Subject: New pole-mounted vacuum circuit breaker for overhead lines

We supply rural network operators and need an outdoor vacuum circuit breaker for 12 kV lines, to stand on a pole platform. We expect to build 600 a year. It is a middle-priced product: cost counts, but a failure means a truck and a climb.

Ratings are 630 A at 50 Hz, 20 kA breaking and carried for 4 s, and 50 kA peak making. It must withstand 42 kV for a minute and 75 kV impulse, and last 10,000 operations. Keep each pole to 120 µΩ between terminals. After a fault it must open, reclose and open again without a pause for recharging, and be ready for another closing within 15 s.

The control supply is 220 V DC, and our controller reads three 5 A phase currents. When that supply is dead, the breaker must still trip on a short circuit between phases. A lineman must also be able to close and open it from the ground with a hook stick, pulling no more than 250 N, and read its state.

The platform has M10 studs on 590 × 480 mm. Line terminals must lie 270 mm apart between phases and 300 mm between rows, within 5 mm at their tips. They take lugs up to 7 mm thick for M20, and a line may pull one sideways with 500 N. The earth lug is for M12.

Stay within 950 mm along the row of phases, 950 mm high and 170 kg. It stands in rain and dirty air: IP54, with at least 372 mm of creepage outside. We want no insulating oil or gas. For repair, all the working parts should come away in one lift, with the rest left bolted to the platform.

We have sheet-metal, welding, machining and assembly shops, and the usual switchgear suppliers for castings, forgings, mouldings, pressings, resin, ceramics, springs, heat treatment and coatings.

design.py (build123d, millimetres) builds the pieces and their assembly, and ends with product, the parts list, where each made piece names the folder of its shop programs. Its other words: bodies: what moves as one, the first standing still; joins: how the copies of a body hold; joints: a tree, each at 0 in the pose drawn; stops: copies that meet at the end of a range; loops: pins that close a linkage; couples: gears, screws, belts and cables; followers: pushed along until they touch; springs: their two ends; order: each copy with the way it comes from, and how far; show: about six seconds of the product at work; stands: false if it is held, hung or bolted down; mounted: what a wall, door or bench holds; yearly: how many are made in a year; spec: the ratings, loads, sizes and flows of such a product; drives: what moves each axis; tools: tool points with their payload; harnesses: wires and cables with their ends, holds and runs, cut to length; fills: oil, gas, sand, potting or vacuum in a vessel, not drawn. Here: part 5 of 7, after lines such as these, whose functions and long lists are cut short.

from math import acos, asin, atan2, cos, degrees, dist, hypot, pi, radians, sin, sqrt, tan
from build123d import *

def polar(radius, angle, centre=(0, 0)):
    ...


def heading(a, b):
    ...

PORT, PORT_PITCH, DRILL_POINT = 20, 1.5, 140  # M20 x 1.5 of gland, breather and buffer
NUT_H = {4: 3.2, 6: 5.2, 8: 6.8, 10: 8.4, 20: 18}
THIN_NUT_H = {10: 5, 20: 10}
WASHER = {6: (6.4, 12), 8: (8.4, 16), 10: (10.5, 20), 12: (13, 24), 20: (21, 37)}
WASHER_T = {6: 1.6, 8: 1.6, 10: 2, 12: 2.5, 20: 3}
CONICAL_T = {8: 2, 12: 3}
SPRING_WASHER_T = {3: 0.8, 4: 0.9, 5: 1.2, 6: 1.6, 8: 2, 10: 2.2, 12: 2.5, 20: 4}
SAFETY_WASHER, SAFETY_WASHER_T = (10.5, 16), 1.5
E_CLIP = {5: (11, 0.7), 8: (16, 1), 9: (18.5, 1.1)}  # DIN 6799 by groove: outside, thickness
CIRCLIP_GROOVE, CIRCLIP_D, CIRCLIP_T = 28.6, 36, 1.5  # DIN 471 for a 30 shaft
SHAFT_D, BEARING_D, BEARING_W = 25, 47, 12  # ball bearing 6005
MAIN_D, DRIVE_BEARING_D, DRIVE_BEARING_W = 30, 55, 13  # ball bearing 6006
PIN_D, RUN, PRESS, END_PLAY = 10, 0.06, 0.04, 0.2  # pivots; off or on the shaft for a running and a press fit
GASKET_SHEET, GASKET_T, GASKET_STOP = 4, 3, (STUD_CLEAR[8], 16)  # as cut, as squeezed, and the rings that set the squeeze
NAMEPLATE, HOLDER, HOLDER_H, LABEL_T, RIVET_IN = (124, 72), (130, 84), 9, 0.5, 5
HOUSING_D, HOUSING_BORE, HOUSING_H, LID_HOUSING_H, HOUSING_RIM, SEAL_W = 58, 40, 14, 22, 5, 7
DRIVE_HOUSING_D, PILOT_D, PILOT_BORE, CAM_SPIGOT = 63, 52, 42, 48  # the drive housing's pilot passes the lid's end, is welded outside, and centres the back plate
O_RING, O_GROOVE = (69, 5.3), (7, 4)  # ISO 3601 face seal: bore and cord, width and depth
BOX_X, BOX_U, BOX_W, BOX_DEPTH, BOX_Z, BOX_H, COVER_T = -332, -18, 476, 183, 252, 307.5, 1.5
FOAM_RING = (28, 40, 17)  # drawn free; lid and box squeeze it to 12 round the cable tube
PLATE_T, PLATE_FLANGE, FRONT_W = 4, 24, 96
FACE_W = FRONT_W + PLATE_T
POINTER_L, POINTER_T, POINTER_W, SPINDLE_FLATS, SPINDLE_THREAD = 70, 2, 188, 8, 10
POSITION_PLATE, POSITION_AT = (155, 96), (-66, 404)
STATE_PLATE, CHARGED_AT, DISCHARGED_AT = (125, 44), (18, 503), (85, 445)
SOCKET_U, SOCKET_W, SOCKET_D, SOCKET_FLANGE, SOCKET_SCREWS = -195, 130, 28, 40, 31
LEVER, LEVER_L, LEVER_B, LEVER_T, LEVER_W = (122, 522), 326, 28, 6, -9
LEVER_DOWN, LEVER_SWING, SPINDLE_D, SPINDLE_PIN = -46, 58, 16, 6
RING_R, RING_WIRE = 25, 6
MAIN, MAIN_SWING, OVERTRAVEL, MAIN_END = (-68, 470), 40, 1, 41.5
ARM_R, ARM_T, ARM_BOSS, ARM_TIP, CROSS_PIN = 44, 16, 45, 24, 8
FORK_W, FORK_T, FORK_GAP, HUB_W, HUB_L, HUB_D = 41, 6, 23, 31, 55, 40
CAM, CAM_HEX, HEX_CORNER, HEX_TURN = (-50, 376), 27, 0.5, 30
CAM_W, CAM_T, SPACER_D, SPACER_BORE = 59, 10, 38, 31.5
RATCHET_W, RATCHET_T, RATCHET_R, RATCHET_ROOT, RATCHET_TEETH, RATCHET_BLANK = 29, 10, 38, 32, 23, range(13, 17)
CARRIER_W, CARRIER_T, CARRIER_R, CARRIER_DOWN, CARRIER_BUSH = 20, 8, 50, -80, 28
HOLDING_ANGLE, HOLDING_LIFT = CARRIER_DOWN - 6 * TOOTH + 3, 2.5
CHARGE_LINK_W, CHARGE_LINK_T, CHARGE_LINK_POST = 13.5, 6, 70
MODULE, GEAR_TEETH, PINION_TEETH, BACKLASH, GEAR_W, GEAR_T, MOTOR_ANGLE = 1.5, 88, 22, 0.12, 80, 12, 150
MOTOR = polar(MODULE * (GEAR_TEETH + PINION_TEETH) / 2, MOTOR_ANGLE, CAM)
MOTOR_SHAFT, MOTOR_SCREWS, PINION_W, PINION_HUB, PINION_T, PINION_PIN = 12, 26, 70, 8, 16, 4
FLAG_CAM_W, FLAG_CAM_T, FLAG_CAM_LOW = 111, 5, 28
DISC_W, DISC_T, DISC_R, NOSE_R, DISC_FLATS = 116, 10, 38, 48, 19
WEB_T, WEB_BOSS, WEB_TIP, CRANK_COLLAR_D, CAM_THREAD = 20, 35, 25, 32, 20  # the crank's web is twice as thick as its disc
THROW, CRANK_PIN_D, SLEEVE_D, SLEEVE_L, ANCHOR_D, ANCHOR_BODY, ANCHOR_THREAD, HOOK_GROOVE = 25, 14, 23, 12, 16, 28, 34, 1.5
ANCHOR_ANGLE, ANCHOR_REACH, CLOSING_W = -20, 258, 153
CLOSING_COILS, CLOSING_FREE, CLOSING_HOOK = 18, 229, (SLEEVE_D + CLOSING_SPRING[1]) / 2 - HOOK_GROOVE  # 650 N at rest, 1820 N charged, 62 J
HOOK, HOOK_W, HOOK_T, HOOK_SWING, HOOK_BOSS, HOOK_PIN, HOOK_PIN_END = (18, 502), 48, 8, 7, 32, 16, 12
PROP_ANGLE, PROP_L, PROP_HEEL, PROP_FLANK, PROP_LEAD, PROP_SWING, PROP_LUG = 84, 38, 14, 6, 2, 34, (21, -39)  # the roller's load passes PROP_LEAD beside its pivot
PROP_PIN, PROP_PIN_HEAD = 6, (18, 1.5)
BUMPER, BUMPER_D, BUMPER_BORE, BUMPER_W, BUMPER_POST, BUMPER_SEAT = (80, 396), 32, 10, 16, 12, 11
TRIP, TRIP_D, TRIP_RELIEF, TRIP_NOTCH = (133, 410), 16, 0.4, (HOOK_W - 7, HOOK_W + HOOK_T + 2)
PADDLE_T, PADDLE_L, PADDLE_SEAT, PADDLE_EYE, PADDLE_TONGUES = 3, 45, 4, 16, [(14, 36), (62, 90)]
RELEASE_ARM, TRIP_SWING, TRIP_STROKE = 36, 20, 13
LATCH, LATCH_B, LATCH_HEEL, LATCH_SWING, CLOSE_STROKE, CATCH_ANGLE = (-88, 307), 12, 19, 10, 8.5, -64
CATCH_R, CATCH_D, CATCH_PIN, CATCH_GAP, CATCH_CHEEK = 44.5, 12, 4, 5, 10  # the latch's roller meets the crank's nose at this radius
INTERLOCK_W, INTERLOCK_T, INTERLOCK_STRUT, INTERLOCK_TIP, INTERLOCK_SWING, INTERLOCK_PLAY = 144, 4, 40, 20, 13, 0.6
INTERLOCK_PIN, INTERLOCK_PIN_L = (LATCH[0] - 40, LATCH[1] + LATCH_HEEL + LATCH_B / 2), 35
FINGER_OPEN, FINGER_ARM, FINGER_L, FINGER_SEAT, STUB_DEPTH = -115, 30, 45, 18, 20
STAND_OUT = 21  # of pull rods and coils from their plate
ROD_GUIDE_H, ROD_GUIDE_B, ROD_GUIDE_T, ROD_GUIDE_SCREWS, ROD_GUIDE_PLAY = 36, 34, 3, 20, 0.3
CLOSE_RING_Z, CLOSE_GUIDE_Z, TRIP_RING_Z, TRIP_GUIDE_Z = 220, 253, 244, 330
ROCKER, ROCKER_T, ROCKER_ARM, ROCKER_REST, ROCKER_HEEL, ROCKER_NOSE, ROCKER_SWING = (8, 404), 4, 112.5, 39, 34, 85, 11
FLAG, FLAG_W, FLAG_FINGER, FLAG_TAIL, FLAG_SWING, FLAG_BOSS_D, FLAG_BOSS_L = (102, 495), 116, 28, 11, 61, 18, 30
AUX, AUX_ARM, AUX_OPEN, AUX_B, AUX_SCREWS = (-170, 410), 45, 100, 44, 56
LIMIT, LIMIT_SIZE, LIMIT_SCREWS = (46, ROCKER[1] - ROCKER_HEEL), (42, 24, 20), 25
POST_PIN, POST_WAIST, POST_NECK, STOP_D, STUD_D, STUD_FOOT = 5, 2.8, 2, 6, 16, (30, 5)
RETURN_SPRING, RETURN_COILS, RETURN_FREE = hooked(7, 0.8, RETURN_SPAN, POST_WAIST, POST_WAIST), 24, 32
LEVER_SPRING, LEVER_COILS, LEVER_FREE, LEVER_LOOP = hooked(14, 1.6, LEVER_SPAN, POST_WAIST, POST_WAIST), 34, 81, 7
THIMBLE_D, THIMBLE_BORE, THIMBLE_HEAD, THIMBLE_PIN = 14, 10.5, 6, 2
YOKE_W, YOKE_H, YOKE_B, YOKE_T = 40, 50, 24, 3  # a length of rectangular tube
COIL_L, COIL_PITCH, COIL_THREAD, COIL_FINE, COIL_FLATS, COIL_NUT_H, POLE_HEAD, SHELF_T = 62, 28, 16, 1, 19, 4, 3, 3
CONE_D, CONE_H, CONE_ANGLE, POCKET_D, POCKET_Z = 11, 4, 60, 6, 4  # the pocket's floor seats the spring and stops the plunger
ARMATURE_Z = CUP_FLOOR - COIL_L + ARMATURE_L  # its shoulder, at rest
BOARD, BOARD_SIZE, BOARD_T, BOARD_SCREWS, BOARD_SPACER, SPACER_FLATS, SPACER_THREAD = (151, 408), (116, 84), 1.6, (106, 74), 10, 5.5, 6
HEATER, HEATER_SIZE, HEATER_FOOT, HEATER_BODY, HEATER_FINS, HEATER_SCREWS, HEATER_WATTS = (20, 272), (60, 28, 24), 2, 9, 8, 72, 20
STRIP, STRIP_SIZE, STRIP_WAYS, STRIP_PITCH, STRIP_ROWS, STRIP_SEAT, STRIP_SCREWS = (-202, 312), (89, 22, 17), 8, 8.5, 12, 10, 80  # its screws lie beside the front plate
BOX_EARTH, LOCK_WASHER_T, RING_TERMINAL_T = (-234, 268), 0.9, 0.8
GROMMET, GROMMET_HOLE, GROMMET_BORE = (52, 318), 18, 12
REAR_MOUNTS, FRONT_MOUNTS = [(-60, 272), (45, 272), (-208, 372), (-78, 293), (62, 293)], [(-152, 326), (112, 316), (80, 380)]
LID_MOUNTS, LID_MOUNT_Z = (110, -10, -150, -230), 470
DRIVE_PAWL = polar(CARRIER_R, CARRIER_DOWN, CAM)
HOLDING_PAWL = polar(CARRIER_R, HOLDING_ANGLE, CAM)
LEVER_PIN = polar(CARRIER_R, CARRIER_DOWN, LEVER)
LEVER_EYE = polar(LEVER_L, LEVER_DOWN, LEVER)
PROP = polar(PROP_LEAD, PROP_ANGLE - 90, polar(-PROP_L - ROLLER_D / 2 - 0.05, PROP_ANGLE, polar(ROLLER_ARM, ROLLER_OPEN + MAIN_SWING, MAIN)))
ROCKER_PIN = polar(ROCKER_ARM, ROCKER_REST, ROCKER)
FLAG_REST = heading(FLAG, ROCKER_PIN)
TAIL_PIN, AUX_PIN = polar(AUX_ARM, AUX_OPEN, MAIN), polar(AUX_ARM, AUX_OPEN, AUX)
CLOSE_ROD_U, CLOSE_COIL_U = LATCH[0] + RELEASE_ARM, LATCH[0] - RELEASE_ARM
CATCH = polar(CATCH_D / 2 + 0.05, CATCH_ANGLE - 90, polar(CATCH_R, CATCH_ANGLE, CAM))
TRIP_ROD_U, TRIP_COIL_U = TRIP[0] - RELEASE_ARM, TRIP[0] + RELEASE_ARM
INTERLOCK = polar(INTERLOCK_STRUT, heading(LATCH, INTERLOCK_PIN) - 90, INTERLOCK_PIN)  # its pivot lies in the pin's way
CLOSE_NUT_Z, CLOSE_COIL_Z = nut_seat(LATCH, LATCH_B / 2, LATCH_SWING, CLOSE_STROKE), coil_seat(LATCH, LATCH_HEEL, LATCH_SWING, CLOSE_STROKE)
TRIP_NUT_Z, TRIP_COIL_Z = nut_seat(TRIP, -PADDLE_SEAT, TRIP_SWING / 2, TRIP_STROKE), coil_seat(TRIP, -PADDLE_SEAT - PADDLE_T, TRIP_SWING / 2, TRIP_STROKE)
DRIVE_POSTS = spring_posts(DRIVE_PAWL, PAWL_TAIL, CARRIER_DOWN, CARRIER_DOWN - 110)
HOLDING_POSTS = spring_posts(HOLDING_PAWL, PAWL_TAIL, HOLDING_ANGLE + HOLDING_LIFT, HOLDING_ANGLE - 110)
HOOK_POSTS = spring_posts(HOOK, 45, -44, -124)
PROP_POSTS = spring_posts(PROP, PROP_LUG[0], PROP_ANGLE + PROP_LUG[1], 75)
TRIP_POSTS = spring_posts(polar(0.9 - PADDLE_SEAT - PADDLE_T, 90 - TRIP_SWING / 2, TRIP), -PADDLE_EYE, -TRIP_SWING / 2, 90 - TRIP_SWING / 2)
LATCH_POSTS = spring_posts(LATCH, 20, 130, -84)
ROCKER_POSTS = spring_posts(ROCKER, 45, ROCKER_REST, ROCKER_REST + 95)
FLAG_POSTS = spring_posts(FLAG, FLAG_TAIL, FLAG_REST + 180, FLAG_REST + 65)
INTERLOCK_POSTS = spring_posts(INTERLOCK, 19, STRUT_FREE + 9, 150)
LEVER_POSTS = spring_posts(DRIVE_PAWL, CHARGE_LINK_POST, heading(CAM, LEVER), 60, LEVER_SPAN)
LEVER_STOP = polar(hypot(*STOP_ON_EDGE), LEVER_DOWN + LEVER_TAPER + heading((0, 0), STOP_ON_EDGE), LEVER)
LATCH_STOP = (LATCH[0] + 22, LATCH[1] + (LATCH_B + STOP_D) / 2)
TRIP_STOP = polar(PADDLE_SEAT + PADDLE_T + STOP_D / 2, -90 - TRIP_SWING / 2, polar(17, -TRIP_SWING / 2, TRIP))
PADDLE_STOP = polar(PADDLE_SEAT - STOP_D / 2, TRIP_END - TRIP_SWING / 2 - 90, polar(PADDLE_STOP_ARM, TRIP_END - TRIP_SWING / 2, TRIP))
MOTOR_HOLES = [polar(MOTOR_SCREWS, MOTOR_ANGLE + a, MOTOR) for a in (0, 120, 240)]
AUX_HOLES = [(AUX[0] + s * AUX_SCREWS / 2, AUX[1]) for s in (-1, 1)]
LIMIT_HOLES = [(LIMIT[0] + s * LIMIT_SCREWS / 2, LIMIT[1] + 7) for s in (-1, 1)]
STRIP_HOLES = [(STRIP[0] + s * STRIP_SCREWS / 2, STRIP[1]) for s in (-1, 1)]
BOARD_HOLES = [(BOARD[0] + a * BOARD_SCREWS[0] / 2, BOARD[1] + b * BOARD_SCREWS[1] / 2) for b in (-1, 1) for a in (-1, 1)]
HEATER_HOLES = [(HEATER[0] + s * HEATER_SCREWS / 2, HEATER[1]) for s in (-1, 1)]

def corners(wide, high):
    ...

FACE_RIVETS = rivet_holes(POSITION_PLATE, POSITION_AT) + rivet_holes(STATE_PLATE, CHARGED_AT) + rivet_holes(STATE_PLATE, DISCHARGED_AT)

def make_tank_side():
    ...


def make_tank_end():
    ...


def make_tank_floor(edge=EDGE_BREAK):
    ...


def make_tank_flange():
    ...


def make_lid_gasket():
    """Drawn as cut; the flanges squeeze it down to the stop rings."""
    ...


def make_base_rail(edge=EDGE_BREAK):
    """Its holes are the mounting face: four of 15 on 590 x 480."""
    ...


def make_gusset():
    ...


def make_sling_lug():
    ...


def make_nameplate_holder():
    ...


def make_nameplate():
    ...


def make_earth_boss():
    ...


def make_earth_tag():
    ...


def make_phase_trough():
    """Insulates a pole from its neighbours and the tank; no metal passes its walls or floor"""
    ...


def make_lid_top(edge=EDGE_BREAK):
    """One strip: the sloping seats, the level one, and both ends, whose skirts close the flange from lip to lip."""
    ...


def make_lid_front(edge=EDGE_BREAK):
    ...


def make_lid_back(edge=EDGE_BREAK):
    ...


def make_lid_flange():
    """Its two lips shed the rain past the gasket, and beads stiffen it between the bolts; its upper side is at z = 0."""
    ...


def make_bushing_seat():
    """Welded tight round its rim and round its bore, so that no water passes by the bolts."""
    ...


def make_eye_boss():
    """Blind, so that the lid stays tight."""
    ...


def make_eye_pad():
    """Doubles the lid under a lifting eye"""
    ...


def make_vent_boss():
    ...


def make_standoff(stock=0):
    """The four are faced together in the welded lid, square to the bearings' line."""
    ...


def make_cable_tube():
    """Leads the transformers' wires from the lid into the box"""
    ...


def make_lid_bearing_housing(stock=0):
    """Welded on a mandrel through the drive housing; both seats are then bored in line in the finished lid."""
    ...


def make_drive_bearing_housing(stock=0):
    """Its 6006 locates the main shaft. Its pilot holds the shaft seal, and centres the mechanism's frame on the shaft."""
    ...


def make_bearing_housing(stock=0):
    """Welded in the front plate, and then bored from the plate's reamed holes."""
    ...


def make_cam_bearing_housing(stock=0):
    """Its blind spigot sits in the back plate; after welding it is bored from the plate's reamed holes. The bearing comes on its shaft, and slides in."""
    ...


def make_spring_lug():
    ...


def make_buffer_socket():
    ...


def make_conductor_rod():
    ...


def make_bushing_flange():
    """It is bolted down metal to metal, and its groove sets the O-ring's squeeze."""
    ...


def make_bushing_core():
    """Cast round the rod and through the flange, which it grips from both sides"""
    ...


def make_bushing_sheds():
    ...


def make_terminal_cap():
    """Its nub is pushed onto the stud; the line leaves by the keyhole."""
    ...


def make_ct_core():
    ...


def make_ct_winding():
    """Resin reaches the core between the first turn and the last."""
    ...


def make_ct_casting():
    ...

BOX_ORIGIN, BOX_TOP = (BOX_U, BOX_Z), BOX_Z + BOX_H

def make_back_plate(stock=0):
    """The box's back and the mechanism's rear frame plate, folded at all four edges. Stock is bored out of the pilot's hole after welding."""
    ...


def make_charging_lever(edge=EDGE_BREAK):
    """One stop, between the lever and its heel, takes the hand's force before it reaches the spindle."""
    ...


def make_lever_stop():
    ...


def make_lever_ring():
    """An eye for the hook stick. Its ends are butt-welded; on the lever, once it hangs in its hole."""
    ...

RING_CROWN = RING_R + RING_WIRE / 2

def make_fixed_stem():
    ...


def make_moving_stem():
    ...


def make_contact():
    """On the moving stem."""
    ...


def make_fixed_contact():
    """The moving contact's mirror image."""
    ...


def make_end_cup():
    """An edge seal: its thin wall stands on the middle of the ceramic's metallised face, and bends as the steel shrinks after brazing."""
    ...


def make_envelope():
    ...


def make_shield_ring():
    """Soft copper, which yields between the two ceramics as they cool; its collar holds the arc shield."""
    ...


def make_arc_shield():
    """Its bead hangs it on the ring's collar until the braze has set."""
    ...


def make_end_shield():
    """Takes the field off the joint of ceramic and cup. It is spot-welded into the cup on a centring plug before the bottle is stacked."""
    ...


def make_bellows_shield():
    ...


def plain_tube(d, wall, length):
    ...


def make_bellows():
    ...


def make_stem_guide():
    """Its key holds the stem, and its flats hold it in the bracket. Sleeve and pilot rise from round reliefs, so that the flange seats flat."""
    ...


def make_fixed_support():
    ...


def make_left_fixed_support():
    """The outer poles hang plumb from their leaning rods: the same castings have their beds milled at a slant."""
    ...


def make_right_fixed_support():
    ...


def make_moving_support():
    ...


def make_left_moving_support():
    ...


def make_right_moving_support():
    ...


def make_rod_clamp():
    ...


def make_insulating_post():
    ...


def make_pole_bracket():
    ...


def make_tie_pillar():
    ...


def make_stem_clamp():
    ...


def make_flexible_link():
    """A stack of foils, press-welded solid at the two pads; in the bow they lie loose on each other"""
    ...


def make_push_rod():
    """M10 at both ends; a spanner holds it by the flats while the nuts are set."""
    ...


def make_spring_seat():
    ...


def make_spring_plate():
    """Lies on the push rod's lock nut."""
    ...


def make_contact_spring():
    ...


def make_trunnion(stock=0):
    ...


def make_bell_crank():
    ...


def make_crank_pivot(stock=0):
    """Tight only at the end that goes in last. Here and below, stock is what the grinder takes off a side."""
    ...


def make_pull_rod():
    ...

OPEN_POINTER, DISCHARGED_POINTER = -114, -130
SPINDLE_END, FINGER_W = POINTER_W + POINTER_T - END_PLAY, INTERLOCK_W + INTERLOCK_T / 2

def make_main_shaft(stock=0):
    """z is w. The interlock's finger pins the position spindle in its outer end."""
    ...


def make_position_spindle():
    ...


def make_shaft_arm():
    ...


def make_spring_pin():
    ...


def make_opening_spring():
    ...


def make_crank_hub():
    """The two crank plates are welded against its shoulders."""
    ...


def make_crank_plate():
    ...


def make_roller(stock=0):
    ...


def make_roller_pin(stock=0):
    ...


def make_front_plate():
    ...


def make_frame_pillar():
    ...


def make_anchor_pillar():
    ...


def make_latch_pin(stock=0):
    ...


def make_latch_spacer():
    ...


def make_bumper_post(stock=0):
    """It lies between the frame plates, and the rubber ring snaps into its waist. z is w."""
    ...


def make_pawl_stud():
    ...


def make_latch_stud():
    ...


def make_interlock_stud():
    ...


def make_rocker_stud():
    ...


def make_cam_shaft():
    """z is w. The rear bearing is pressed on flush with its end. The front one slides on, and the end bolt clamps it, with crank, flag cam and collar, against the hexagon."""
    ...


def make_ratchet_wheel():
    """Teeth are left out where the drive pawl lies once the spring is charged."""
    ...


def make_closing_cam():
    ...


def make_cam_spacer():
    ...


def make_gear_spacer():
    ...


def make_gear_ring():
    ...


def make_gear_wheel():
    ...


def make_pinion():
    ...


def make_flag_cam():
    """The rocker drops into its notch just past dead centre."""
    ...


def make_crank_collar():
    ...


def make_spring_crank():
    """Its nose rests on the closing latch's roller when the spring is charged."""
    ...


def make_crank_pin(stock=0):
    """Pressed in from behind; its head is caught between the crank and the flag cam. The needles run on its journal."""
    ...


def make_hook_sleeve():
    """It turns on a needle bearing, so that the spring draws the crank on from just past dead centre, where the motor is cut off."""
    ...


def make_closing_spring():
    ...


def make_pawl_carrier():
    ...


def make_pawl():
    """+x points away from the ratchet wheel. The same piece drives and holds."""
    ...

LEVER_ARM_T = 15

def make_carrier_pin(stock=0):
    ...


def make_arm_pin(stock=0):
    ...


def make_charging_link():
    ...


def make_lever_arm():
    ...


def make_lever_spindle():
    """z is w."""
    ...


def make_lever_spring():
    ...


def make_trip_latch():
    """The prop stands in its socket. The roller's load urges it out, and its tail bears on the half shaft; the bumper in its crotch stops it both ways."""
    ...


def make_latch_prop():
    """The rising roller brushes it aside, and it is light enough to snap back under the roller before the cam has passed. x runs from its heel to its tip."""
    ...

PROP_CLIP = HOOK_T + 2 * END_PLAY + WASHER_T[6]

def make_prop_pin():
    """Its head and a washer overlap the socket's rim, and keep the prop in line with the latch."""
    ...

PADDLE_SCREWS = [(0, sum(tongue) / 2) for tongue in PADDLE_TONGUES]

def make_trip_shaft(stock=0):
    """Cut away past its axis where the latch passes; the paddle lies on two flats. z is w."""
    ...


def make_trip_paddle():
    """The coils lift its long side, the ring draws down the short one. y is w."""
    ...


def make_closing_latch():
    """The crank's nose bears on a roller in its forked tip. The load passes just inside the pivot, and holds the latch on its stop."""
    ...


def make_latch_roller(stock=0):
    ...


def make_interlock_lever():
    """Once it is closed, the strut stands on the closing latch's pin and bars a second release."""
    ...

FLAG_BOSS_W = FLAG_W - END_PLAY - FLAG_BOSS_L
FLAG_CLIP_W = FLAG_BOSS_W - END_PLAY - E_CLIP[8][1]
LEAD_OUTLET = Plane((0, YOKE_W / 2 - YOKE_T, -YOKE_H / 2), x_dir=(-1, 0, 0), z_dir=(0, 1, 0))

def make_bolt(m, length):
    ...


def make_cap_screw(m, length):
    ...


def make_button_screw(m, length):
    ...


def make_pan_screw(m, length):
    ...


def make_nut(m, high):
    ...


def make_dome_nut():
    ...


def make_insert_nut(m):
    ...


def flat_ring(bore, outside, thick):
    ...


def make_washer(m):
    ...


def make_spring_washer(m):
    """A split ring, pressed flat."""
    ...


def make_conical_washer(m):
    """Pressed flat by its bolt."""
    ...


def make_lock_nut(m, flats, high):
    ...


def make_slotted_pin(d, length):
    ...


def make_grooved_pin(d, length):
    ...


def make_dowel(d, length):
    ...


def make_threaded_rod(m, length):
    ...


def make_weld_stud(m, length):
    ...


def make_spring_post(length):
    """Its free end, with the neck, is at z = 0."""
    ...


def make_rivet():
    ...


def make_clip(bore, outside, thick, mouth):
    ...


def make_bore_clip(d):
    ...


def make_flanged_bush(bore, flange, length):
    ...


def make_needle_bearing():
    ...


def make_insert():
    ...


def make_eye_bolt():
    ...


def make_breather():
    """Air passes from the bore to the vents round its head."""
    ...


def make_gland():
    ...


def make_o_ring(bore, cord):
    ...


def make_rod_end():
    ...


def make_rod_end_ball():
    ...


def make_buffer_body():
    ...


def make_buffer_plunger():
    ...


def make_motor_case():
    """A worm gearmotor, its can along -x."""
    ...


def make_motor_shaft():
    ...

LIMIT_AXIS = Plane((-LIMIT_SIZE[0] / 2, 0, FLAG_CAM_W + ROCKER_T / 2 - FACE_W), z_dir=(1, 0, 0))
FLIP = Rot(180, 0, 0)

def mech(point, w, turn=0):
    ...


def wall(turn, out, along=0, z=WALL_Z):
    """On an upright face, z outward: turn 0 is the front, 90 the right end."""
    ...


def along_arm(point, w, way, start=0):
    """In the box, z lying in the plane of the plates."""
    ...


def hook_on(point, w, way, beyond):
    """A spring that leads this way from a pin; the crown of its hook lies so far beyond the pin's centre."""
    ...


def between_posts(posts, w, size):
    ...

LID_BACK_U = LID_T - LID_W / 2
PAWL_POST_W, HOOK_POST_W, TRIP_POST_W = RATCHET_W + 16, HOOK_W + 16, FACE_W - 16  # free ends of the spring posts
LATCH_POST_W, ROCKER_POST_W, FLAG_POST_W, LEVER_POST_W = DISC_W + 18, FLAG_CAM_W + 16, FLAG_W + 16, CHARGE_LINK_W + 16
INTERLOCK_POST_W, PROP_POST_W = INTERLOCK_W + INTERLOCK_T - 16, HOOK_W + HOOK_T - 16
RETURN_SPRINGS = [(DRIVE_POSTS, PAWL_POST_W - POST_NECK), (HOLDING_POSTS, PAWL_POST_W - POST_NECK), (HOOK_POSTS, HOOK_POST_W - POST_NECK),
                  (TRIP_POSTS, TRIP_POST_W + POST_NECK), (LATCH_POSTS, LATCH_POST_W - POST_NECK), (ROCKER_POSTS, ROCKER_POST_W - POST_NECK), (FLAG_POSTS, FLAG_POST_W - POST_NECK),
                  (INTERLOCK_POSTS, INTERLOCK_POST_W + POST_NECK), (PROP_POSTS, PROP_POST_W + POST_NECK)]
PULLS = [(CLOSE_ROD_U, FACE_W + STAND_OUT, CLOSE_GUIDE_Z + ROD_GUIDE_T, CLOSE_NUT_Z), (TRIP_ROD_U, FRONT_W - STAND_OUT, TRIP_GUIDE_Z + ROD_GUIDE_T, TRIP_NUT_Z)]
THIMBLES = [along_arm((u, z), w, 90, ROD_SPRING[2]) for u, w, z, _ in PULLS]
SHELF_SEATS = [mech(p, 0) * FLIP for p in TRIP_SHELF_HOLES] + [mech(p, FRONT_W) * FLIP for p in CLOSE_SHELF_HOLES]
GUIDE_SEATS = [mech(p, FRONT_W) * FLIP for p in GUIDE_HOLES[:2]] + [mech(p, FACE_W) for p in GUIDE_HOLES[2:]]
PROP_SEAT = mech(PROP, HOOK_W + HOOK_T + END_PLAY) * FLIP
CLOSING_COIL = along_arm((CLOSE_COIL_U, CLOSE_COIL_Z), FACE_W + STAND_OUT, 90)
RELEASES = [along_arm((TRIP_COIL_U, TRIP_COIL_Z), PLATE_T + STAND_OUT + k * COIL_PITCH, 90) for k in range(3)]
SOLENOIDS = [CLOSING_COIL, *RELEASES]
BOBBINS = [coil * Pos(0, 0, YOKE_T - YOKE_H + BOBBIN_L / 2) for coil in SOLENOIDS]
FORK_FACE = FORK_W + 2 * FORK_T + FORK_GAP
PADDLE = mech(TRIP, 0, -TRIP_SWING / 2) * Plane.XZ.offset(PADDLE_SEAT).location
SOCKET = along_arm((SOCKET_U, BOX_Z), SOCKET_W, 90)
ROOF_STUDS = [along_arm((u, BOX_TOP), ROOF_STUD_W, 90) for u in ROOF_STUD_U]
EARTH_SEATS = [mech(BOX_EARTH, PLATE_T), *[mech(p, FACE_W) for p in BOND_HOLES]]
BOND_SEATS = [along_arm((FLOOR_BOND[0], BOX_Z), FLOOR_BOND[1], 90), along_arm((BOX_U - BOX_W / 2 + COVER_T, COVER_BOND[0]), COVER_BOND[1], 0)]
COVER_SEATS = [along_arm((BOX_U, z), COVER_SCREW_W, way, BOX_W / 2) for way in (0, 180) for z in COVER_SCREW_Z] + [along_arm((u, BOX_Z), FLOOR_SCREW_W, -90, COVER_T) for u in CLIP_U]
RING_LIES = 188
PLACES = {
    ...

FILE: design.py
    "Interlock stud": [mech(INTERLOCK, FACE_W)],
    "Pivot clip": [mech(DRIVE_PAWL, RATCHET_W + RATCHET_T + END_PLAY, 180), mech(HOLDING_PAWL, RATCHET_W + RATCHET_T + END_PLAY, 90), mech(LATCH, DISC_W + DISC_T + END_PLAY, 90),
                   mech(ROCKER, FLAG_CAM_W + ROCKER_T + END_PLAY, 135), mech(FLAG, FLAG_CLIP_W, 0), mech(INTERLOCK, INTERLOCK_W + INTERLOCK_T + END_PLAY, 0)],
    "Spindle bush": [mech(LEVER, 0) * FLIP, mech(LEVER, FACE_W)],
    "Trip bush": [mech(TRIP, PLATE_T), mech(TRIP, FRONT_W) * FLIP],
    # cam shaft and charging gear
    "Cam shaft": [mech(CAM, 0)],
    "Ratchet wheel": [mech(CAM, RATCHET_W)],
    "Cam spacer": [mech(CAM, RATCHET_W + RATCHET_T)],
    "Closing cam": [mech(CAM, CAM_W)],
    "Gear spacer": [mech(CAM, CAM_W + CAM_T)],
    "Gear wheel": [mech(CAM, GEAR_W, MOTOR_ANGLE)],
    "Gear ring": [mech(CAM, GEAR_W + GEAR_T)],
    "Flag cam": [mech(CAM, FLAG_CAM_W)],
    "Spring crank": [mech(CAM, DISC_W)],
    "Crank collar": [mech(CAM, FRONT_W + BEARING_W)],
    "Cam shaft bolt washer": [mech(CAM, DISC_W + WEB_T)],
    "Cam shaft bolt": [mech(CAM, DISC_W + WEB_T + CONICAL_T[12])],
    "Crank pin": [mech(polar(THROW, ANCHOR_ANGLE, CAM), DISC_W)],
    "Hook sleeve": [mech(polar(THROW, ANCHOR_ANGLE, CAM), CLOSING_W)],
    "Needle bearing": [mech(polar(THROW, ANCHOR_ANGLE, CAM), CLOSING_W)],
    "Sleeve clip": [mech(polar(THROW, ANCHOR_ANGLE, CAM), CLOSING_W + SLEEVE_L / 2 + END_PLAY, ANCHOR_ANGLE)],
    "Closing spring": [hook_on(polar(THROW, ANCHOR_ANGLE, CAM), CLOSING_W, ANCHOR_ANGLE, CLOSING_HOOK)],
    "Pawl carrier": [mech(CAM, CARRIER_W)],
    "Carrier bush": [mech(CAM, RATCHET_W - 10 - END_PLAY)],
    "Carrier pin": [mech(DRIVE_PAWL, CARRIER_W)],
    "Pawl": [mech(DRIVE_PAWL, RATCHET_W, CARRIER_DOWN), mech(HOLDING_PAWL, RATCHET_W, HOLDING_ANGLE + HOLDING_LIFT)],
    "Charging link": [mech(DRIVE_PAWL, CHARGE_LINK_W, heading(CAM, LEVER))],
    "Lever arm": [mech(LEVER, CARRIER_W, CARRIER_DOWN)],
    "Arm pin": [mech(LEVER_PIN, CARRIER_W)],
    "Spindle pin": [along_arm(LEVER, CARRIER_W + LEVER_ARM_T / 2, CARRIER_DOWN - 90, -SPINDLE_D)],
    "Lever stop": [mech(LEVER_STOP, 0) * FLIP],
    "Lever spindle": [mech(LEVER, 0)],
    "Charging lever": [mech(LEVER, LEVER_W, LEVER_DOWN)],
    "Lever ring": [mech(polar(RING_R, RING_LIES, LEVER_EYE), LEVER_W + LEVER_T / 2, RING_LIES) * Rot(90, 0, 0)],
    "Lever spring": [between_posts(LEVER_POSTS, LEVER_POST_W - POST_NECK, LEVER_SPRING)],
    "Motor case": [mech(MOTOR, FACE_W)],
    "Motor shaft": [mech(MOTOR, PINION_W, MOTOR_ANGLE + 180 + 180 / PINION_TEETH)],
    "Pinion": [mech(MOTOR, PINION_W, MOTOR_ANGLE + 180 + 180 / PINION_TEETH)],
    "Pinion pin": [along_arm(MOTOR, PINION_W + PINION_HUB / 2, MOTOR_ANGLE + 90 + 180 / PINION_TEETH, -MOTOR_SHAFT)],
    "Motor screw": [mech(p, FRONT_W) * FLIP for p in MOTOR_HOLES],
    # latches, releases and flag
    "Trip latch": [mech(HOOK, HOOK_W)],
    "Latch prop": [mech(PROP, HOOK_W, PROP_ANGLE)],
    "Prop pin": [PROP_SEAT],
    "Prop washer": [PROP_SEAT * Pos(0, 0, PROP_CLIP - WASHER_T[6])],
    "Prop clip": [PROP_SEAT * Pos(0, 0, PROP_CLIP)],
    "Trip shaft": [mech(TRIP, 0, -TRIP_SWING / 2)],
    "Trip paddle": [PADDLE],
    "Paddle screw": [PADDLE * Pos(*p, PADDLE_T) for p in PADDLE_SCREWS],
    "Closing latch": [mech(LATCH, DISC_W)],
    "Latch roller": [mech(CATCH, DISC_W + (DISC_T - CATCH_GAP + END_PLAY) / 2)],
    "Latch roller pin": [mech(CATCH, DISC_W)],
    "Interlock lever": [mech(INTERLOCK, INTERLOCK_W)],
    "Interlock pin": [mech(INTERLOCK_PIN, DISC_W)],
    "Interlock finger": [along_arm(MAIN, FINGER_W, FINGER_OPEN, -FINGER_SEAT / 2)],
    "Stop pin": [mech(LATCH_STOP, FRONT_W), mech(TRIP_STOP, FACE_W) * FLIP],
    "Paddle stop": [mech(PADDLE_STOP, FACE_W) * FLIP],
    "Short post": [mech(DRIVE_POSTS[0], PAWL_POST_W), mech(HOLDING_POSTS[0], PAWL_POST_W), mech(HOOK_POSTS[0], HOOK_POST_W), mech(TRIP_POSTS[1], TRIP_POST_W) * FLIP,
                   mech(LATCH_POSTS[0], LATCH_POST_W), mech(ROCKER_POSTS[0], ROCKER_POST_W), mech(FLAG_POSTS[0], FLAG_POST_W), mech(ROCKER_PIN, ROCKER_POST_W),
                   mech(INTERLOCK_POSTS[0], INTERLOCK_POST_W) * FLIP, mech(LEVER_POSTS[0], LEVER_POST_W), *[mech(p, PROP_POST_W) * FLIP for p in PROP_POSTS]],
    "Carrier post": [mech(DRIVE_POSTS[1], PAWL_POST_W)],
    "Lever post": [mech(LEVER_POSTS[1], LEVER_POST_W)],
    "Long post": [mech(HOOK_POSTS[1], HOOK_POST_W - 2 * POST_NECK) * FLIP, mech(LATCH_POSTS[1], LATCH_POST_W),
                  mech(ROCKER_POSTS[1], ROCKER_POST_W), mech(FLAG_POSTS[1], FLAG_POST_W), mech(INTERLOCK_POSTS[1], INTERLOCK_POST_W + 2 * POST_NECK)],
    "Pawl post": [mech(HOLDING_POSTS[1], PAWL_POST_W)],
    "Return spring": [between_posts(posts, w, RETURN_SPRING) for posts, w in RETURN_SPRINGS],
    "Release shelf": [mech((TRIP_COIL_U, TRIP_COIL_Z), PLATE_T)],
    "Closing shelf": [mech((CLOSE_COIL_U, CLOSE_COIL_Z), FACE_W)],
    "Shelf screw": SHELF_SEATS,
    "Clinch nut": [seat * FLIP * Pos(0, 0, PLATE_T + thick) for seats, thick in ((SHELF_SEATS, SHELF_T), (GUIDE_SEATS, ROD_GUIDE_T)) for seat in seats],
    "Coil yoke": SOLENOIDS,
    "Closing pole": [CLOSING_COIL],
    "Release pole": RELEASES,
    "Armature cup": SOLENOIDS,
    "Cup nut": [coil * Pos(0, 0, -YOKE_H) * FLIP for coil in SOLENOIDS],
    "Armature": SOLENOIDS,
    "Closing plunger": [CLOSING_COIL],
    "Plunger": RELEASES,
    "Plunger spring": [coil * Pos(0, 0, ARMATURE_Z + CONE_H) for coil in SOLENOIDS[::3]],
    "Release spring": [coil * Pos(0, 0, ARMATURE_Z + CONE_H) for coil in SOLENOIDS[1:3]],
    "Coil bobbin": BOBBINS,
    "Closing coil": BOBBINS[:1],
    "Trip coil": BOBBINS[3:],
    "Overcurrent coil": BOBBINS[1:3],
    "Lead grommet": [coil * LEAD_OUTLET.location for coil in SOLENOIDS],
    "Close ring": [mech((CLOSE_ROD_U, CLOSE_RING_Z), FACE_W + STAND_OUT)],
    "Trip ring": [mech((TRIP_ROD_U, TRIP_RING_Z), FRONT_W - STAND_OUT)],
    "Close rod": [along_arm((CLOSE_ROD_U, CLOSE_RING_Z), FACE_W + STAND_OUT, 90, RING_CROWN)],
    "Trip rod": [along_arm((TRIP_ROD_U, TRIP_RING_Z), FRONT_W - STAND_OUT, 90, RING_CROWN)],
    "Rod guide": [mech((CLOSE_ROD_U, CLOSE_GUIDE_Z), FACE_W), mech((TRIP_ROD_U, TRIP_GUIDE_Z), FRONT_W) * Rot(0, 180, 0)],
    "Guide screw": GUIDE_SEATS,
    "Rod spring": [along_arm((u, z), w, 90) for u, w, z, _ in PULLS],
    "Close thimble": THIMBLES[:1],
    "Trip thimble": THIMBLES[1:],
    "Thimble pin": [cup * Pos(0, -THIMBLE_D / 2, THIMBLE_HEAD / 2) * Rot(-90, 0, 0) for cup in THIMBLES],
    "Rod nut": [along_arm((u, z), w, 90) for u, w, _, z in PULLS],
    "Flag rocker": [mech(ROCKER, FLAG_CAM_W)],
    "Flag arm": [mech(FLAG, FLAG_W, FLAG_REST)],
    "Flag spindle": [mech(FLAG, 0)],
    "Flag boss": [mech(FLAG, FLAG_BOSS_W)],
    "Switch link": [mech(TAIL_PIN, FORK_FACE + 0.5, heading(MAIN, AUX))],
    "Shoulder screw": [mech(TAIL_PIN, FORK_FACE), mech(AUX_PIN, FORK_FACE)],
    "Auxiliary switch": [mech(AUX, PLATE_T)],
    "Auxiliary rotor": [mech(AUX, FORK_FACE, AUX_OPEN)],
    "Limit switch": [mech(LIMIT, FACE_W)],
    "Limit plunger": [mech(LIMIT, FACE_W) * LIMIT_AXIS.location],
    "Limit screw": [mech(p, FACE_W + LIMIT_SIZE[2]) for p in LIMIT_HOLES],
    "Control board": [mech(BOARD, FACE_W + BOARD_SPACER)],
    "Board spacer": [mech(p, FACE_W) for p in BOARD_HOLES],
    "Board screw": [mech(p, FACE_W + BOARD_SPACER + BOARD_T) for p in BOARD_HOLES],
    "Box heater": [mech(HEATER, FACE_W)],
    "Heater screw": [mech(p, FACE_W + HEATER_FOOT) for p in HEATER_HOLES],
    "Terminal strip": [mech(STRIP, PLATE_T)],
    "Foot screw": [mech(p, PLATE_T + 4) for p in AUX_HOLES + STRIP_HOLES],
    "Earth lock washer": EARTH_SEATS + BOND_SEATS,
    "Earth screw": [seat * Pos(0, 0, LOCK_WASHER_T + RING_TERMINAL_T) for seat in EARTH_SEATS],
    "Earth stud": [seat * FLIP for seat in BOND_SEATS],
    "Earth nut": [seat * Pos(0, 0, LOCK_WASHER_T + RING_TERMINAL_T) for seat in BOND_SEATS],
    "Grommet": [mech(GROMMET, FRONT_W)],
    "Tie mount": [*[wall(0, LID_BACK_U, x, LID_MOUNT_Z) for x in LID_MOUNTS], *[mech(p, PLATE_T, turn) for p, turn in zip(REAR_MOUNTS, (0, 0, 90, 0, 0))], *[mech(p, FACE_W, turn) for p, turn in zip(FRONT_MOUNTS, (90, 0, 90))]],
    # box
    "Box cover": [mech(BOX_ORIGIN, 0)],
    "Spindle seal": [mech(p, BOX_DEPTH - COVER_T) for p in (MAIN, FLAG)],
    "Box roof": [mech((BOX_U, BOX_TOP + COVER_T), 0)],
    "Roof stud": ROOF_STUDS,
    "Roof washer": [stud * Pos(0, 0, -PLATE_T) * FLIP for stud in ROOF_STUDS],
    "Roof nut": [stud * Pos(0, 0, -PLATE_T - WASHER_T[6]) * FLIP for stud in ROOF_STUDS],
    "Box floor": [mech(BOX_ORIGIN, 0)],
    "Cover screw washer": COVER_SEATS,
    "Cover screw": [seat * Pos(0, 0, LOCK_WASHER_T) for seat in COVER_SEATS],
    "Position plate": [mech(POSITION_AT, BOX_DEPTH)],
    "Charged plate": [mech(CHARGED_AT, BOX_DEPTH)],
    "Discharged plate": [mech(DISCHARGED_AT, BOX_DEPTH)],
    "Plate rivet": [mech(p, BOX_DEPTH + LABEL_T) for p in FACE_RIVETS],
    "Pointer": [mech(MAIN, POINTER_W, OPEN_POINTER), mech(FLAG, POINTER_W, DISCHARGED_POINTER)],
    "Pointer washer": [mech(p, POINTER_W + POINTER_T) for p in (MAIN, FLAG)],
    "Pointer screw": [mech(p, POINTER_W + POINTER_T + 1) for p in (MAIN, FLAG)],
    "Control socket": [SOCKET],
    "Socket screw": [SOCKET * Pos(*p, -COVER_T) * FLIP for p in corners(SOCKET_SCREWS, SOCKET_SCREWS)],
}
# Every operation jars the breaker, so a spring washer goes under each of these as well.
LOCKED = {"Board screw": 3, "Socket screw": 3, "Shelf screw": 4, "Guide screw": 4, "Paddle screw": 4, "Limit screw": 4, "Heater screw": 4, "Foot screw": 4, "Pointer screw": 4,
          "Motor screw": 5, "Pillar bolt": 10, "Mounting nut": 10, "Earth bolt": 12}
for screw, size in LOCKED.items():
    PLACES[f"{screw} washer"] = PLACES[screw]
    PLACES[screw] = [seat * Pos(0, 0, SPRING_WASHER_T[size]) for seat in PLACES[screw]]


def placed(name, piece):
    return [place * piece for place in PLACES[name]]


if __name__ == "__main__":
    assembly = Compound(children=[
        *placed("Tank floor", make_tank_floor()),  # Tank floor
        *placed("Tank side", make_tank_side()),  # Tank side
        *placed("Tank end", make_tank_end()),  # Tank end
        *placed("Tank flange", make_tank_flange()),  # Tank flange
        *placed("Base rail", make_base_rail()),  # Base rail
        *placed("Gusset", make_gusset()),  # Gusset
        *placed("Sling lug", make_sling_lug()),  # Sling lug
        *placed("Nameplate holder", make_nameplate_holder()),  # Nameplate holder
        *placed("Nameplate", make_nameplate()),  # Nameplate
        *placed("Nameplate rivet", make_rivet()),  # Nameplate rivet

        *placed("Earth boss", make_earth_boss()),  # Earth boss
        *placed("Earth washer", make_washer(12)),  # Earth washer
        *placed("Earth tag", make_earth_tag()),  # Earth tag
        *placed("Earth bolt", make_bolt(12, 25)),  # Earth bolt
        *placed("Earth bolt washer", make_spring_washer(12)),  # Earth bolt washer
        *placed("Mounting stud", make_threaded_rod(10, 40)),  # Mounting stud
        *placed("Mounting washer", make_washer(10)),  # Mounting washer
        *placed("Mounting nut", make_nut(10, NUT_H[10])),  # Mounting nut
        *placed("Mounting nut washer", make_spring_washer(10)),  # Mounting nut washer
        *placed("Phase trough", make_phase_trough()),  # Phase trough
        *placed("Trough stud", make_weld_stud(6, 16)),  # Trough stud
        *placed("Trough washer", make_washer(6)),  # Trough washer
        *placed("Trough nut", make_insert_nut(6)),  # Trough nut
        *placed("Lid gasket", make_lid_gasket()),  # Lid gasket
        *placed("Gasket stop", flat_ring(*GASKET_STOP, GASKET_T)),  # Gasket stop
        *placed("Lid flange", make_lid_flange()),  # Lid flange
        *placed("Lid top", make_lid_top()),  # Lid top
        *placed("Lid front", make_lid_front()),  # Lid front
        *placed("Lid back", make_lid_back()),  # Lid back
        *placed("Lid bolt", make_bolt(8, 30)),  # Lid bolt
        *placed("Lid bolt washer", make_washer(8)),  # Lid bolt washer
        *placed("Lid stud", make_weld_stud(8, 25)),  # Lid stud
        *placed("Lid nut washer", make_washer(8)),  # Lid nut washer
        *placed("Lid spring washer", make_spring_washer(8)),  # Lid spring washer
        *placed("Lid nut", make_nut(8, NUT_H[8])),  # Lid nut
        *placed("Bushing seat", make_bushing_seat()),  # Bushing seat
        *placed("Eye boss", make_eye_boss()),  # Eye boss
        *placed("Eye pad", make_eye_pad()),  # Eye pad
        *placed("Lifting eye", make_eye_bolt()),  # Lifting eye
        *placed("Vent boss", make_vent_boss()),  # Vent boss
        *placed("Breather", make_breather()),  # Breather
        *placed("Standoff", make_standoff()),  # Standoff
        *placed("Cable tube", make_cable_tube()),  # Cable tube
        *placed("Foam ring", flat_ring(*FOAM_RING)),  # Foam ring
        *placed("Cable gland", make_gland()),  # Cable gland
        *placed("Lid bearing housing", make_lid_bearing_housing()),  # Lid bearing housing
        *placed("Drive bearing housing", make_drive_bearing_housing()),  # Drive bearing housing
        *placed("Spring lug", make_spring_lug()),  # Spring lug
        *placed("Buffer socket", make_buffer_socket()),  # Buffer socket
        *placed("Conductor rod", make_conductor_rod()),  # Conductor rod
        *placed("Bushing core", make_bushing_core()),  # Bushing core
        *placed("Bushing sheds", make_bushing_sheds()),  # Bushing sheds
        *placed("Bushing flange", make_bushing_flange()),  # Bushing flange
        *placed("Bushing O-ring", make_o_ring(*O_RING)),  # Bushing O-ring
        *placed("Flange washer", make_washer(8)),  # Flange washer
        *placed("Flange spring washer", make_spring_washer(8)),  # Flange spring washer
        *placed("Flange bolt", make_bolt(8, 25)),  # Flange bolt
        *placed("Terminal nut", make_nut(20, THIN_NUT_H[20])),  # Terminal nut
        *placed("Terminal washer", make_washer(20)),  # Terminal washer
        *placed("Terminal spring washer", make_spring_washer(20)),  # Terminal spring washer
        *placed("Red cap", make_terminal_cap()),  # Red cap
        *placed("Green cap", make_terminal_cap()),  # Green cap
        *placed("Yellow cap", make_terminal_cap()),  # Yellow cap
        *placed("CT core", make_ct_core()),  # CT core
        *placed("CT winding", make_ct_winding()),  # CT winding
        *placed("CT casting", make_ct_casting()),  # CT casting
        *placed("CT stud", make_weld_stud(8, 35)),  # CT stud
        *placed("CT washer", make_washer(8)),  # CT washer
        *placed("CT nut", make_insert_nut(8)),  # CT nut
        *placed("Fixed stem", make_fixed_stem()),  # Fixed stem
        *placed("Moving stem", make_moving_stem()),  # Moving stem
        *placed("Fixed contact", make_fixed_contact()),  # Fixed contact
        *placed("Contact", make_contact()),  # Contact
        *placed("End cup", make_end_cup()),  # End cup
        *placed("Envelope", make_envelope()),  # Envelope
        *placed("Shield ring", make_shield_ring()),  # Shield ring
        *placed("Arc shield", make_arc_shield()),  # Arc shield
        *placed("End shield", make_end_shield()),  # End shield
        *placed("Getter", plain_tube(56, 5, 1)),  # Getter
        *placed("Bellows shield", make_bellows_shield()),  # Bellows shield
        *placed("Bellows", make_bellows()),  # Bellows
        *placed("Stem guide", make_stem_guide()),  # Stem guide
        *placed("Fixed support", make_fixed_support()),  # Fixed support
        *placed("Left fixed support", make_left_fixed_support()),  # Left fixed support
        *placed("Right fixed support", make_right_fixed_support()),  # Right fixed support
        *placed("Moving support", make_moving_support()),  # Moving support
        *placed("Left moving support", make_left_moving_support()),  # Left moving support
        *placed("Right moving support", make_right_moving_support()),  # Right moving support
        *placed("Stem washer", make_conical_washer(12)),  # Stem washer
        *placed("Stem bolt", make_bolt(12, 35)),  # Stem bolt
        *placed("Insulating post", make_insulating_post()),  # Insulating post
        *placed("Post insert", make_insert()),  # Post insert
        *placed("Post washer", flat_ring(*SAFETY_WASHER, SAFETY_WASHER_T)),  # Post washer
        *placed("Post bolt", make_button_screw(10, 40)),  # Post bolt
        *placed("Pole bracket", make_pole_bracket()),  # Pole bracket
        *placed("Tie pillar", make_tie_pillar()),  # Tie pillar
        *placed("Rod clamp", make_rod_clamp()),  # Rod clamp
        *placed("Rod clamp washer", make_conical_washer(8)),  # Rod clamp washer
        *placed("Rod clamp bolt", make_button_screw(8, 40)),  # Rod clamp bolt
        *placed("Stem clamp", make_stem_clamp()),  # Stem clamp
        *placed("Stem clamp washer", make_conical_washer(8)),  # Stem clamp washer
        *placed("Stem clamp screw", make_cap_screw(8, 35)),  # Stem clamp screw
        *placed("Flexible link", make_flexible_link()),  # Flexible link
        *placed("Link washer", make_conical_washer(8)),  # Link washer
        *placed("Link bolt", make_bolt(8, 25)),  # Link bolt
        *placed("Push rod", make_push_rod()),  # Push rod
        *placed("Push rod nut", make_nut(10, THIN_NUT_H[10])),  # Push rod nut
        *placed("Spring plate", make_spring_plate()),  # Spring plate
        *placed("Spring seat", make_spring_seat()),  # Spring seat
        *placed("Contact spring", make_contact_spring()),  # Contact spring
        *placed("Trunnion", make_trunnion()),  # Trunnion
        *placed("Wipe nut", make_nut(10, THIN_NUT_H[10])),  # Wipe nut
        *placed("Dome nut", make_dome_nut()),  # Dome nut
        *placed("Bell crank", make_bell_crank()),  # Bell crank
        *placed("Crank pivot", make_crank_pivot()),  # Crank pivot
        *placed("Crank bolt", make_bolt(10, 35)),  # Crank bolt
        *placed("Crank washer", make_washer(10)),  # Crank washer
        *placed("Crank nut", make_nut(10, 6)),  # Crank nut
        *placed("Pull rod", make_pull_rod()),  # Pull rod
        *placed("Pull rod insert", make_insert()),  # Pull rod insert
        *placed("Rod end nut", make_nut(10, THIN_NUT_H[10])),  # Rod end nut
        *placed("Rod end", make_rod_end()),  # Rod end
        *placed("Rod end ball", make_rod_end_ball()),  # Rod end ball
        *placed("Arm bolt", make_bolt(10, 40)),  # Arm bolt
        *placed("Arm washer", make_washer(10)),  # Arm washer
        *placed("Arm nut", make_nut(10, THIN_NUT_H[10])),  # Arm nut
        *placed("Main shaft", make_main_shaft()),  # Main shaft
        *placed("Position spindle", make_position_spindle()),  # Position spindle
        *placed("Shaft arm", make_shaft_arm()),  # Shaft arm
        *placed("Cross pin", make_slotted_pin(CROSS_PIN, ARM_BOSS)),  # Cross pin
        *placed("Hub pin", make_slotted_pin(CROSS_PIN, HUB_D)),  # Hub pin
        *placed("Bearing outer ring", plain_tube(BEARING_D, 7.3, BEARING_W)),  # Bearing outer ring
        *placed("Bearing inner ring", plain_tube(SHAFT_D + 7, 3.5, BEARING_W)),  # Bearing inner ring
        *placed("Drive bearing outer ring", flat_ring(MAIN_D + 8.4, DRIVE_BEARING_D, DRIVE_BEARING_W)),  # Drive bearing outer ring
        *placed("Drive bearing inner ring", flat_ring(MAIN_D, MAIN_D + 8, DRIVE_BEARING_W)),  # Drive bearing inner ring
        *placed("Bore circlip", make_bore_clip(BEARING_D)),  # Bore circlip
        *placed("Drive bore circlip", make_bore_clip(DRIVE_BEARING_D)),  # Drive bore circlip
        *placed("Shaft seal", flat_ring(SHAFT_D, PILOT_BORE, SEAL_W)),  # Shaft seal
        *placed("Circlip", make_clip(CIRCLIP_GROOVE, CIRCLIP_D, CIRCLIP_T, 3)),  # Circlip
        *placed("Spring pin", make_spring_pin()),  # Spring pin
        *placed("Spring pin nut", make_nut(10, THIN_NUT_H[10])),  # Spring pin nut
        *placed("Opening spring", make_opening_spring()),  # Opening spring
        *placed("Buffer body", make_buffer_body()),  # Buffer body
        *placed("Buffer plunger", make_buffer_plunger()),  # Buffer plunger
        *placed("Buffer nut", make_lock_nut(PORT, 24, 6)),  # Buffer nut
        *placed("Crank hub", make_crank_hub()),  # Crank hub
        *placed("Crank plate", make_crank_plate()),  # Crank plate
        *placed("Roller", make_roller()),  # Roller
        *placed("Roller pin", make_roller_pin()),  # Roller pin
        *placed("Crank stop", make_grooved_pin(PIN_D, 32)),  # Crank stop
        *placed("Back plate", make_back_plate()),  # Back plate
        *placed("Standoff bolt", make_bolt(10, 16)),  # Standoff bolt
        *placed("Standoff washer", make_spring_washer(10)),  # Standoff washer
        *placed("Front plate", make_front_plate()),  # Front plate
        *placed("Bearing housing", make_bearing_housing()),  # Bearing housing
        *placed("Cam bearing housing", make_cam_bearing_housing()),  # Cam bearing housing
        *placed("Frame pillar", make_frame_pillar()),  # Frame pillar
        *placed("Anchor pillar", make_anchor_pillar()),  # Anchor pillar
        *placed("Anchor nut washer", make_washer(20)),  # Anchor nut washer
        *placed("Anchor nut", make_insert_nut(20)),  # Anchor nut
        *placed("Pillar bolt", make_bolt(10, 20)),  # Pillar bolt
        *placed("Pillar bolt washer", make_spring_washer(10)),  # Pillar bolt washer
        *placed("Latch pin", make_latch_pin()),  # Latch pin
        *placed("Latch spacer", make_latch_spacer()),  # Latch spacer
        *placed("Bumper post", make_bumper_post()),  # Bumper post
        *placed("Bumper", flat_ring(BUMPER_BORE, BUMPER_D, BUMPER_W)),  # Bumper
        *placed("Pawl stud", make_pawl_stud()),  # Pawl stud
        *placed("Latch stud", make_latch_stud()),  # Latch stud
        *placed("Rocker stud", make_rocker_stud()),  # Rocker stud
        *placed("Interlock stud", make_interlock_stud()),  # Interlock stud
        *placed("Pivot clip", make_clip(8, *E_CLIP[8], 6.5)),  # Pivot clip
        *placed("Spindle bush", make_flanged_bush(SPINDLE_D, 2.5, 22)),  # Spindle bush
        *placed("Trip bush", make_flanged_bush(PIN_D, 2, 6)),  # Trip bush
        *placed("Cam shaft", make_cam_shaft()),  # Cam shaft
        *placed("Ratchet wheel", make_ratchet_wheel()),  # Ratchet wheel
        *placed("Cam spacer", make_cam_spacer()),  # Cam spacer
        *placed("Closing cam", make_closing_cam()),  # Closing cam
        *placed("Gear spacer", make_gear_spacer()),  # Gear spacer
        *placed("Gear wheel", make_gear_wheel()),  # Gear wheel
        *placed("Gear ring", make_gear_ring()),  # Gear ring
        *placed("Flag cam", make_flag_cam()),  # Flag cam
        *placed("Spring crank", make_spring_crank()),  # Spring crank
        *placed("Crank collar", make_crank_collar()),  # Crank collar
        *placed("Cam shaft bolt washer", make_conical_washer(12)),  # Cam shaft bolt washer
        *placed("Cam shaft bolt", make_bolt(12, 20)),  # Cam shaft bolt
        *placed("Crank pin", make_crank_pin()),  # Crank pin
        *placed("Hook sleeve", make_hook_sleeve()),  # Hook sleeve
        *placed("Needle bearing", make_needle_bearing()),  # Needle bearing
        *placed("Sleeve clip", make_clip(9, *E_CLIP[9], 7.6)),  # Sleeve clip
        *placed("Closing spring", make_closing_spring()),  # Closing spring
        *placed("Pawl carrier", make_pawl_carrier()),  # Pawl carrier
        *placed("Carrier bush", plain_tube(CARRIER_BUSH, 1.47, 10)),  # Carrier bush
        *placed("Carrier pin", make_carrier_pin()),  # Carrier pin
        *placed("Pawl", make_pawl()),  # Pawl
        *placed("Charging link", make_charging_link()),  # Charging link
        *placed("Lever arm", make_lever_arm()),  # Lever arm
        *placed("Arm pin", make_arm_pin()),  # Arm pin
        *placed("Spindle pin", make_slotted_pin(6, 32)),  # Spindle pin
        *placed("Lever stop", make_lever_stop()),  # Lever stop
        *placed("Lever spindle", make_lever_spindle()),  # Lever spindle
        *placed("Charging lever", make_charging_lever()),  # Charging lever
        *placed("Lever ring", make_lever_ring()),  # Lever ring
        *placed("Lever spring", make_lever_spring()),  # Lever spring
        *placed("Motor case", make_motor_case()),  # Motor case
        *placed("Motor shaft", make_motor_shaft()),  # Motor shaft
        *placed("Pinion", make_pinion()),  # Pinion
        *placed("Pinion pin", make_slotted_pin(4, 24)),  # Pinion pin
        *placed("Motor screw", make_cap_screw(5, 12)),  # Motor screw
        *placed("Motor screw washer", make_spring_washer(5)),  # Motor screw washer
        *placed("Trip latch", make_trip_latch()),  # Trip latch
        *placed("Latch prop", make_latch_prop()),  # Latch prop
        *placed("Prop pin", make_prop_pin()),  # Prop pin
        *placed("Prop washer", flat_ring(WASHER[6][0], PROP_PIN_HEAD[0], WASHER_T[6])),  # Prop washer
        *placed("Prop clip", make_clip(5, *E_CLIP[5], 4.1)),  # Prop clip
        *placed("Trip shaft", make_trip_shaft()),  # Trip shaft
        *placed("Trip paddle", make_trip_paddle()),  # Trip paddle
        *placed("Paddle screw", make_pan_screw(4, 10)),  # Paddle screw
        *placed("Paddle screw washer", make_spring_washer(4)),  # Paddle screw washer
        *placed("Closing latch", make_closing_latch()),  # Closing latch
        *placed("Latch roller", make_latch_roller()),  # Latch roller
        *placed("Latch roller pin", make_dowel(CATCH_PIN, DISC_T)),  # Latch roller pin
        *placed("Interlock lever", make_interlock_lever()),  # Interlock lever
        *placed("Interlock pin", make_grooved_pin(STOP_D, INTERLOCK_PIN_L)),  # Interlock pin
        *placed("Interlock finger", make_grooved_pin(STOP_D, FINGER_L)),  # Interlock finger
        *placed("Stop pin", make_grooved_pin(STOP_D, 30)),  # Stop pin
        *placed("Paddle stop", make_grooved_pin(STOP_D, 14)),  # Paddle stop
        *placed("Short post", make_spring_post(16)),  # Short post
        *placed("Carrier post", make_spring_post(25)),  # Carrier post
        *placed("Lever post", make_spring_post(30)),  # Lever post
        *placed("Long post", make_spring_post(40)),  # Long post
        *placed("Pawl post", make_spring_post(45)),  # Pawl post
